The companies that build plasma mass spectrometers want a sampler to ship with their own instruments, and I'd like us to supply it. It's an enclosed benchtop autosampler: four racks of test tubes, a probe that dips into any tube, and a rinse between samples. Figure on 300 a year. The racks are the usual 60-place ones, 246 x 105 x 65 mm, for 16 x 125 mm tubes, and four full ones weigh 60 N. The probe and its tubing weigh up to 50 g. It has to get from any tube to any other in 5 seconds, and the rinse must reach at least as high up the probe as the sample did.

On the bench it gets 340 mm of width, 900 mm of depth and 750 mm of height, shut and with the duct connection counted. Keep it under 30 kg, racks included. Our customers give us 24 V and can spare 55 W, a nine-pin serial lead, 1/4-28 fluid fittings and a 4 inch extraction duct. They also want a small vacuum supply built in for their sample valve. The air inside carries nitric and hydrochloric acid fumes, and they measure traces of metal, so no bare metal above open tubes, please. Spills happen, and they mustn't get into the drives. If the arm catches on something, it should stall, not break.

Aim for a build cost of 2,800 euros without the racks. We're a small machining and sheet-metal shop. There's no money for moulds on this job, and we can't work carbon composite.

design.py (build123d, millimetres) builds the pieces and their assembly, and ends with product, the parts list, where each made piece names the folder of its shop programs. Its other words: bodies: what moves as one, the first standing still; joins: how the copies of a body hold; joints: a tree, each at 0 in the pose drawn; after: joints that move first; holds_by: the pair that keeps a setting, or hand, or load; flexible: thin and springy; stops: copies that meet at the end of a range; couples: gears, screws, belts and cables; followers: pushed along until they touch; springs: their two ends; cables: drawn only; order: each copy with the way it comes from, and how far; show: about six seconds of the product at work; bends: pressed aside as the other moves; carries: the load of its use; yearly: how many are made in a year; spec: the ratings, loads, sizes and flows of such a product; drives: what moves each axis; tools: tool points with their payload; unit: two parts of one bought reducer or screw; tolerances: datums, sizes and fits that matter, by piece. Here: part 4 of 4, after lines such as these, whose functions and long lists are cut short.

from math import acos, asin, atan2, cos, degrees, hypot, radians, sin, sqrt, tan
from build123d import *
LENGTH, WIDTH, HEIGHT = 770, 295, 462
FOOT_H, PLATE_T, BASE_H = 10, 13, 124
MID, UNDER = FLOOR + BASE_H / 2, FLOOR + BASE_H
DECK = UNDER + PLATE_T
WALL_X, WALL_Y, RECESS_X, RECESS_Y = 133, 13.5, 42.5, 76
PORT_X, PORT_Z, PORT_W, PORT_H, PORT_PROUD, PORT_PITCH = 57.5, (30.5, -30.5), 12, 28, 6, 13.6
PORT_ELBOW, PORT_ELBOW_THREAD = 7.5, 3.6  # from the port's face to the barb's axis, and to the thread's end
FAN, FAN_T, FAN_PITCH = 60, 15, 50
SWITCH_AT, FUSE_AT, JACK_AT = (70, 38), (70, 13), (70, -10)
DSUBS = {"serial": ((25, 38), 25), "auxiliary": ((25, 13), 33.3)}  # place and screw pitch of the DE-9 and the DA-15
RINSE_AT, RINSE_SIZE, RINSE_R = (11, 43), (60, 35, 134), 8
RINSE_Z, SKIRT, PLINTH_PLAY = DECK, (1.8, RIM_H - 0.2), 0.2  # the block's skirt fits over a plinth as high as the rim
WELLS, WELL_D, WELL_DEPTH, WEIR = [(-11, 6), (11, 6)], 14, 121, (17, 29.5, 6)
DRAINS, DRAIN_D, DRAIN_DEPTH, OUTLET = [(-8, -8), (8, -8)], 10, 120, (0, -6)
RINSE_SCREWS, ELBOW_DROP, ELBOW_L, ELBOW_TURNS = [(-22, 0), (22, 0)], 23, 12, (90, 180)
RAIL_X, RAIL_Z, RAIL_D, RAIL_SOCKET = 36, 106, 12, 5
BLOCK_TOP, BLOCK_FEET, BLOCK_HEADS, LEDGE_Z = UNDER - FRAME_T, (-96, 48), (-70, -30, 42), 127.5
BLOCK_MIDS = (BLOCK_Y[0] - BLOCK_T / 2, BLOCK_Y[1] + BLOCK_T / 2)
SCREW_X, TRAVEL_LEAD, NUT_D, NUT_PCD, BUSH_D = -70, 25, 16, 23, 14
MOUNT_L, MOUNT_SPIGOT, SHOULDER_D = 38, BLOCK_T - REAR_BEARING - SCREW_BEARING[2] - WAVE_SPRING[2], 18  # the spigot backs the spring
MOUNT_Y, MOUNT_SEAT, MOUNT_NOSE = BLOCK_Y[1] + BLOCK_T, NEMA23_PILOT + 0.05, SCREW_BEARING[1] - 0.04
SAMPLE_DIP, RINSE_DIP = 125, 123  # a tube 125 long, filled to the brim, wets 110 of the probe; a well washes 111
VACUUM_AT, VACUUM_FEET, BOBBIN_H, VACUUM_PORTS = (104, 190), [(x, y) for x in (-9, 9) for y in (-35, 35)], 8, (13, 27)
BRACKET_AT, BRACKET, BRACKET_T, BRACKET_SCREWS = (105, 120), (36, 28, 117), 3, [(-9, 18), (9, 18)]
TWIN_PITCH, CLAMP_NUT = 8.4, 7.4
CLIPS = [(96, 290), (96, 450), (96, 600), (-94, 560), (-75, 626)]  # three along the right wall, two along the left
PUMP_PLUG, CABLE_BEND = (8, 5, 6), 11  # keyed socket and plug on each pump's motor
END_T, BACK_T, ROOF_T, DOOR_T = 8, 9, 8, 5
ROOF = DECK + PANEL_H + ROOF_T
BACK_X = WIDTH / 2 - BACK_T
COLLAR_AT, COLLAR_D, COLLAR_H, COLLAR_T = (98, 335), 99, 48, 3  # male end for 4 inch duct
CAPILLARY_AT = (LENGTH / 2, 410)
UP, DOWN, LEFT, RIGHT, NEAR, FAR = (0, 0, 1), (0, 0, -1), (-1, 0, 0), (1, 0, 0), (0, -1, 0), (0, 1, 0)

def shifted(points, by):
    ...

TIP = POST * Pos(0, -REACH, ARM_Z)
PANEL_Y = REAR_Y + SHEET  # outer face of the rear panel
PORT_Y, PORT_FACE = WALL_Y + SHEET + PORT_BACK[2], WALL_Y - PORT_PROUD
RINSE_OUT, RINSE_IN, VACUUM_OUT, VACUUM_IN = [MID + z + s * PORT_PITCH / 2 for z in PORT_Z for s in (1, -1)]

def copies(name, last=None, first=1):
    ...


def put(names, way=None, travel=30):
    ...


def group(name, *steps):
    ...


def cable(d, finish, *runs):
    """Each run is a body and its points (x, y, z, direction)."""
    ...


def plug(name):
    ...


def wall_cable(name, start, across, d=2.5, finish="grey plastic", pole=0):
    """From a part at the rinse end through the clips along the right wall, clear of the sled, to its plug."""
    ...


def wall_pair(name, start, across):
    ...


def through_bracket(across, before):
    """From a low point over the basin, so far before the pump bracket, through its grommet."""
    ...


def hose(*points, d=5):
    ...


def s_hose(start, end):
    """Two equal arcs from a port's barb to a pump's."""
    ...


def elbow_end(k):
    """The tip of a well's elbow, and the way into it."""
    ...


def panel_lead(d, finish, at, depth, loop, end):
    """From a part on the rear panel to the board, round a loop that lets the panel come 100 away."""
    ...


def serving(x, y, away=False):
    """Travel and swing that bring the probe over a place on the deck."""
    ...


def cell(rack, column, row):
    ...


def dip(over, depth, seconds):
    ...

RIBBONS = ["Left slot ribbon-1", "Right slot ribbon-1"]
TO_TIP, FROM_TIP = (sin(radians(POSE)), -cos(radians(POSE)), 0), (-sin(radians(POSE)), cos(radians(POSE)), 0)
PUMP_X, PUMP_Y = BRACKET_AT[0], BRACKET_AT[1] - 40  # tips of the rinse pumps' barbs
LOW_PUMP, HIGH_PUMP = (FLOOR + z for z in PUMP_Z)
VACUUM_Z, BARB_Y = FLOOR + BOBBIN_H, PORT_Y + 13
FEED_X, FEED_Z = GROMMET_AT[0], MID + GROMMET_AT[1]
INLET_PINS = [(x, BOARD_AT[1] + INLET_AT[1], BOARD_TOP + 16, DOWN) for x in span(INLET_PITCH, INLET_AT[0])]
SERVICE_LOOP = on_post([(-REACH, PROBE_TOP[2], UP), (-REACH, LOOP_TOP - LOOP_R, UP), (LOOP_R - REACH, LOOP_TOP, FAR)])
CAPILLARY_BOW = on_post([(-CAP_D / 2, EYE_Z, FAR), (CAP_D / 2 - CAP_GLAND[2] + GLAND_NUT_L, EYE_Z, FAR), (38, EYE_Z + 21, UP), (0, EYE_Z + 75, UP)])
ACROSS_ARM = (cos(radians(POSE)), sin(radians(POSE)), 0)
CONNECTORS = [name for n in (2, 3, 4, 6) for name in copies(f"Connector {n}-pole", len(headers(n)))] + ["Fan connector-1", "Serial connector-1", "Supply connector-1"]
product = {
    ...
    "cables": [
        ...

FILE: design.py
        cable(4, "grey plastic", ("base", [(SCREW_X + 33.5, MOUNT_Y + MOUNT_L + 36.5, RAIL_Z, RIGHT), (-18, 718, 98, (0, -2, -1)), plug("travel motor")])),
        wall_cable("travel home", [(0, BLOCK_MIDS[0] - 7, LEDGE_Z + 3, NEAR), (2, 95, 121, DOWN), (16, 98, 108, RIGHT), (62, 99, 82, (3, 0, -1)), *through_bracket(-1, 13), (107, 175, 73, (-1, 5, 0)), (96, 240, 58, (-1, 7, -4))], -5.6),
        *wall_pair("vacuum pump", [(VACUUM_AT[0], VACUUM_AT[1] + 29 + PUMP_PLUG[1], VACUUM_Z + 20, FAR), (99, 250, 42, (-1, 4, -2))], -2.8),
        *wall_pair("rinse pump 1", [(PUMP_X, BRACKET_AT[1] + 30 + PUMP_PLUG[1], LOW_PUMP, FAR), (PUMP_X, 226, 78, (0, 3, -1))], 0),
        *wall_pair("rinse pump 2", [(PUMP_X, BRACKET_AT[1] + 30 + PUMP_PLUG[1], HIGH_PUMP, FAR), (PUMP_X + 5, 232, 90, (0, 1, -1))], 2.8),
        *wall_pair("fan", [(FAN / 2, RECESS_Y + 12, 72, RIGHT), *through_bracket(1.3, 19), (115, 175, 73, FAR), (110, 240, 56, (-1, 7, -4))], 5.6),
        cable(2, "red plastic", ("base", [(JACK_AT[0] - 1.5, PANEL_Y - 13, MID + JACK_AT[1], NEAR), (68, 720, 75, NEAR), (68, 709, 86, UP), (FUSE_AT[0], PANEL_Y - 28, MID + FUSE_AT[1] - 2, FAR)])),
        cable(2, "red plastic", ("base", [(FUSE_AT[0], PANEL_Y - 28, MID + FUSE_AT[1] + 2, NEAR), (68, 715, 112, UP), (SWITCH_AT[0] - 3.5, PANEL_Y - 17, MID + SWITCH_AT[1], FAR)])),
        panel_lead(2, "red plastic", (SWITCH_AT[0] + 3.5, SWITCH_AT[1]), 17, [(92, 700, 126, NEAR), (94, 678, 102, DOWN), (88, 712, 82, FAR)], INLET_PINS[0]),
        panel_lead(2, "black plastic", (JACK_AT[0] + 1.5, JACK_AT[1]), 13, [(82, 716, 100, (1, -1, 2)), (104, 698, 120, NEAR), (106, 680, 98, DOWN), (98, 716, 76, FAR)], INLET_PINS[1]),
        panel_lead(3, "grey plastic", DSUBS["serial"][0], 13.2, [(14, 700, 126, NEAR), (10, 678, 102, DOWN), (12, 712, 78, FAR)], plug("serial")),
        panel_lead(3, "grey plastic", DSUBS["auxiliary"][0], 13.2, [(32, 700, 118, NEAR), (38, 680, 98, DOWN), (40, 714, 76, FAR)], plug("auxiliary")),
        # Rinse liquid: the inlet port feeds both pumps. The lower one feeds the left well, and the upper one the outlet port.
        s_hose((PORT_X - TWIN_PITCH / 2, BARB_Y, RINSE_IN), (PUMP_X - 7, PUMP_Y, LOW_PUMP)),
        s_hose((PORT_X + TWIN_PITCH / 2, BARB_Y, RINSE_IN), (PUMP_X - 7, PUMP_Y, HIGH_PUMP)),
        hose((PUMP_X + 7, PUMP_Y, LOW_PUMP, NEAR), (94, 60, 80, (-4, 0, -1)), (77, 80, 84, (0, 2, 1)), (70, 95, 116, (-1, 0, 3)), (45, 97, FEED_Z, LEFT), (FEED_X + 18, 97, FEED_Z, LEFT),
             (FEED_X, 79, FEED_Z, NEAR), (FEED_X, 71, FEED_Z, NEAR), elbow_end(0)),
        s_hose((PORT_X, BARB_Y, RINSE_OUT), (PUMP_X + 7, PUMP_Y, HIGH_PUMP)),
        # The same 5 x 3 hose links the outlet port's elbow to the right well's
        hose((PORT_X - ELBOW_L, PORT_FACE - PORT_ELBOW, RINSE_OUT, LEFT), elbow_end(1)),
        # Vacuum pump between its two ports
        *[hose((PORT_X, BARB_Y, port, FAR), (VACUUM_AT[0], BRACKET_AT[1] - 5, VACUUM_Z + z, FAR), (VACUUM_AT[0], VACUUM_AT[1] - 38, VACUUM_Z + z, FAR))
          for port, z in zip((VACUUM_IN, VACUUM_OUT), VACUUM_PORTS)],
        # Sample capillary. A loop of 250 lies between the probe and the cap, which are 190 apart at full stroke. The cap's ferrule clamps it, so no pull
        # reaches the probe; from there it bows over the loop to its grip high in the back panel.
        cable(1.6, "clear", ("arm", SERVICE_LOOP), ("post", CAPILLARY_BOW), ("base", [(x, CAPILLARY_AT[0], DECK + CAPILLARY_AT[1], RIGHT) for x in (BACK_X - 6, WIDTH / 2 + 2)])),
    ],
    "order": [  # hoses and cables are laid, joined and tried from above, once both housings stand and before the structural plate goes on
        group("pulley", put("Hub pulley-1"), put("Home vane-1", UP), put(copies("Vane screw"), UP)),
        group("motors", put("Motor plate-1"), put("Lead grommet-1", UP), put(["Sled motor-1", "Sled rotor-1"], DOWN), put(["Sled motor-2", "Sled rotor-2"], DOWN), put(copies("Motor screw"), UP), put(copies("Tension screw"), UP),
              put("Motor pulley-1", UP), put("Pulley set screw-1", RIGHT), put(copies("Standoff", 4), UP)),
        group("magnet", put("Magnet spool-1"), put("Home magnet-1", UP), put("Home ring-1", UP)),
        group("bung", put("Post bung-1"), put("Shank ring-1", UP)),
        group("lift", put(["Lift screw-1", "Lift nut-1"]), put("Shuttle-1", UP, 70), put("Home ring-2", UP), put("@bung", DOWN, 145), put("Home spring-1", DOWN, 80), put("@magnet", DOWN, 55),
              put("Home strip-1", TO_TIP), put("Lift coupling-1", DOWN), put("Lift set screw-2", LEFT)),
        group("sled", put("Sled-1"), put(copies("Rail bush", 2), NEAR), put(copies("Rail bush", 4, 3), FAR),
              put(["Hub bearing outer-1", "Hub bearing inner-1"], UP, 60), put("Outer spacer-1", UP, 50), put("Inner spacer-1", UP, 50), put(["Hub bearing outer-2", "Hub bearing inner-2"], UP),
              put("Retainer-1", UP), put(copies("Retainer screw"), UP), put("Hub-1", UP, 90), put("Hub pin-1", TO_TIP),
              put("@pulley", DOWN), put("Locknut-1", DOWN), put("Pulley set screw-2", FROM_TIP, 40), put("Lift sensor-1", FAR), put("Belt-1", DOWN), put("Home sensor-2", LEFT, 60), put(copies("Sensor screw", 4, 3), DOWN),
              put("@motors", DOWN, 30), put(copies("Standoff screw"), DOWN, 45), put(copies("Chain hanger", 2), DOWN), put("Chain end-1", DOWN), put(copies("Hanger screw"), DOWN, 45),
              put("Post-1", UP, 360), put("Post set screw-1", FROM_TIP, 12), put("Stop pin-1", UP), put("@lift", UP, 400), put("Lift set screw-1", LEFT, 12), put("Bung screw-1", FROM_TIP, 12),
              put(["Travel screw-1", "Travel nut-1"], FAR, 120), put(copies("Nut screw"), FAR)),
        group("rear block", put("Rear block-1"), put(copies("Buffer", 4, 3), NEAR)),
        group("drive", put("Front block-1"), put(["Screw bearing outer-1", "Screw bearing inner-1"], FAR), put(copies("Buffer", 2), FAR), put("Home sensor-1", UP), put(copies("Sensor screw", 2), UP),
              put(copies("Rail", 2), FAR), put(copies("Rail screw", 2), NEAR), put("@sled", FAR, 560), put("@rear block", FAR, 40), put(copies("Rail screw", 4, 3), FAR),
              put(["Screw bearing outer-2", "Screw bearing inner-2"], FAR), put("Wave spring-1", FAR), put("Motor mount-1", FAR), put("Beam coupling-1", FAR, 40), put(["Travel motor-1", "Travel rotor-1"], FAR), put(copies("Mount screw"), FAR, 90), put(copies("Beam set screw"), UP, 45)),
        group("controller", put("Controller-1"), put(CONNECTORS, UP)),
        group("right housing", put("Housing-1"), put(copies("Clinch nut", 3), UP, 10), put(copies("Clinch nut", 6, 4), DOWN, 10), put(copies("Clinch nut", 14, 13), NEAR, 10), put(copies("Clinch nut", 18, 17), UP, 10),
              {"put": copies("Clinch nut", 26, 23), "path": [[-10, 0, 0], [0, 60, 0], [-WALL_X, 0, 0]]}, put(copies("Wall stud", 4), NEAR), {"put": copies("Port block", 2), "path": [[0, 35, 0], [0, 0, BASE_H]]}, put(copies("Stud nut", 4), FAR, 15), put([*copies("Barb", 3), "Twin barb-1"], FAR, 15),
              put("Port elbow-1", NEAR, 15)),
        group("left housing", put("Housing-2"), put(copies("Clinch nut", 9, 7), DOWN, 10), put(copies("Clinch nut", 12, 10), UP, 10), put(copies("Clinch nut", 16, 15), NEAR, 10), put(copies("Clinch nut", 20, 19), UP, 10),
              {"put": copies("Clinch nut", 30, 27), "path": [[10, 0, 0], [0, 60, 0], [WALL_X, 0, 0]]}, put(copies("Wall stud", 8, 5), NEAR), put(copies("Blanking plate", 2), FAR, 20), put(copies("Stud nut", 8, 5), FAR, 20)),
        group("grille", put("Grille panel-1"), put(copies("Clinch nut", 22, 21), UP, 10), put(copies("Fan stud", 4), NEAR), put("Fan-1", FAR), put(copies("Stud nut", 12, 9), FAR), put("Grommet-1", FAR)),
        group("rear panel", put("Rear panel-1"), put(["Power switch-1", "Fuse holder-1", "Power jack-1"], FAR, 40),
              put(["Fuse nut-1", "Jack nut-1"], NEAR, 40), put(["Data socket-1", "Auxiliary socket-1"], NEAR), put(copies("Jack post", 4), FAR)),
        group("deck", put("Deck-1"), put(copies("Slot end", 2), UP), *[put(name, UP) for name in RIBBONS], put("Rinse block-1", UP), put(copies("Rinse screw"), DOWN),
              put("Drain barb-1", DOWN), put(copies("Elbow", 2), DOWN), put("Drain tube-1", DOWN)),
        group("arm", put("Arm rod-1"), put("Arm tip-1", TO_TIP), put("Arm pin-2", ACROSS_ARM), put("Probe ring-1", UP), put("Probe guide-1", UP, 35)),
        group("carriage", put("Carriage-1"), put("Carriage sleeve-1", DOWN), put("Carriage sleeve-2", UP), put("@arm", TO_TIP), put("Arm pin-1", ACROSS_ARM)),
        group("door", put("Door-1"), *[put([f"Door leaf-{k}", f"Roof leaf-{k}"], UP) for k in (1, 2, 3, 4)], put(copies("Door screw"), UP)),
        put("Bottom plate-1"), put(copies("Foot", 4), DOWN), put(copies("Foot screw"), DOWN), put("Hatch-1", DOWN), put(copies("Hatch screw"), DOWN),
        put("Chain end-2", UP), put(copies("Anchor screw"), UP), put(copies("Cable clip", len(CLIPS)), UP), put(copies("Clip screw"), UP),
        put(copies("Board spacer", 6), UP), put("@controller", UP), put(copies("Board screw"), UP),
        put(copies("Bobbin", 4), UP), put("Vacuum pump-1", UP), put(copies("Bobbin screw"), UP),
        put("Pump bracket-1", UP), put(copies("Bracket screw"), UP), put("Bracket grommet-1", NEAR), put(copies("Rinse pump", 2), NEAR, 40), put(copies("Pump screw"), FAR, 40),
        put("@drive", UP, 130), put(copies("Block washer", 4), DOWN), put(copies("Block screw"), DOWN), put("@grille", UP, 130), put(copies("Shell screw", 12, 11), DOWN),
        put("@right housing", RIGHT, 120), put("@left housing", LEFT, 120), put(copies("Shell screw", 10), DOWN), put("@rear panel", FAR, 40), put(copies("Panel screw"), FAR),
        put("Structural plate-1", UP, 320), put(copies("Frame screw"), UP), put("@deck", UP, 360), put(copies("Sealing washer", 14), UP), put(copies("Deck screw"), UP),
        put("Side cover-1", RIGHT), put(copies("Cover screw", 4), RIGHT), put("Side cover-2", LEFT), put(copies("Cover screw", 8, 5), LEFT),
        put("Slot hood-1", UP, 280), put("Slinger-1", UP, 280), put("@carriage", UP, 80), put("Drive key-1", FROM_TIP), put(copies("Key screw"), FROM_TIP),
        group("cap", put("Cap-1"), put("Cap bush-1", DOWN)), put("@cap", UP), put("Probe-1", UP, 155),
        put("Capillary ferrule-1", FROM_TIP), put("Capillary nut-1", FROM_TIP), put(copies("Rack", 4), UP, 75),
        put(copies("End panel", 2), UP), put("Back panel-1", RIGHT), put("Capillary grip-1", RIGHT), put(copies("Sill screw"), DOWN), put(copies("Back screw"), RIGHT),
        put("Roof-1", UP), put(copies("Roof screw"), UP), put("Collar-1", UP), put(copies("Collar screw"), UP, 60), put("@door", UP, 420), put(copies("Hinge screw"), UP),
    ],
    "show": [*dip(serving(*cell(0, 1, 8)), SAMPLE_DIP, 1.0), *dip(serving(*cell(3, 3, 8), away=True), SAMPLE_DIP, 1.1), *dip(serving(*shifted(WELLS, RINSE_AT)[1]), RINSE_DIP, 1.3)],
    "carries": [{"on": ["Deck-1"], "newtons": 60}],  # four full racks
    "spec": {
        "grams": 25600,
        "size": [WIDTH + DOOR_T, LENGTH, ROOF + COLLAR_H],
        "volts": 24, "watts": 55,  # extra-low voltage throughout, so nothing is earthed
        "loads": [{"on": "Arm tip-1", "newtons": 29, "way": UP, "at": tuple(TIP.position)}],  # the lift stalls with the tip on an obstacle
        "flows": [  # up each well, over its weir and down the common drain; and through the bulkhead ports
            *[{"of": "water", "bar": 0, "in": [*well, RINSE_Z - 12], "out": [*shifted([OUTLET], RINSE_AT)[0], RINSE_Z - 12], "bore": 2} for well in shifted(WELLS, RINSE_AT)],
            *[{"of": fluid, "bar": 1, "in": [PORT_X, WALL_Y - 3, z], "out": [PORT_X, PORT_Y + 11, z], "bore": 2}
              for fluid, z in (("water", RINSE_OUT), ("air", VACUUM_IN), ("air", VACUUM_OUT))],
        ],
    },
}
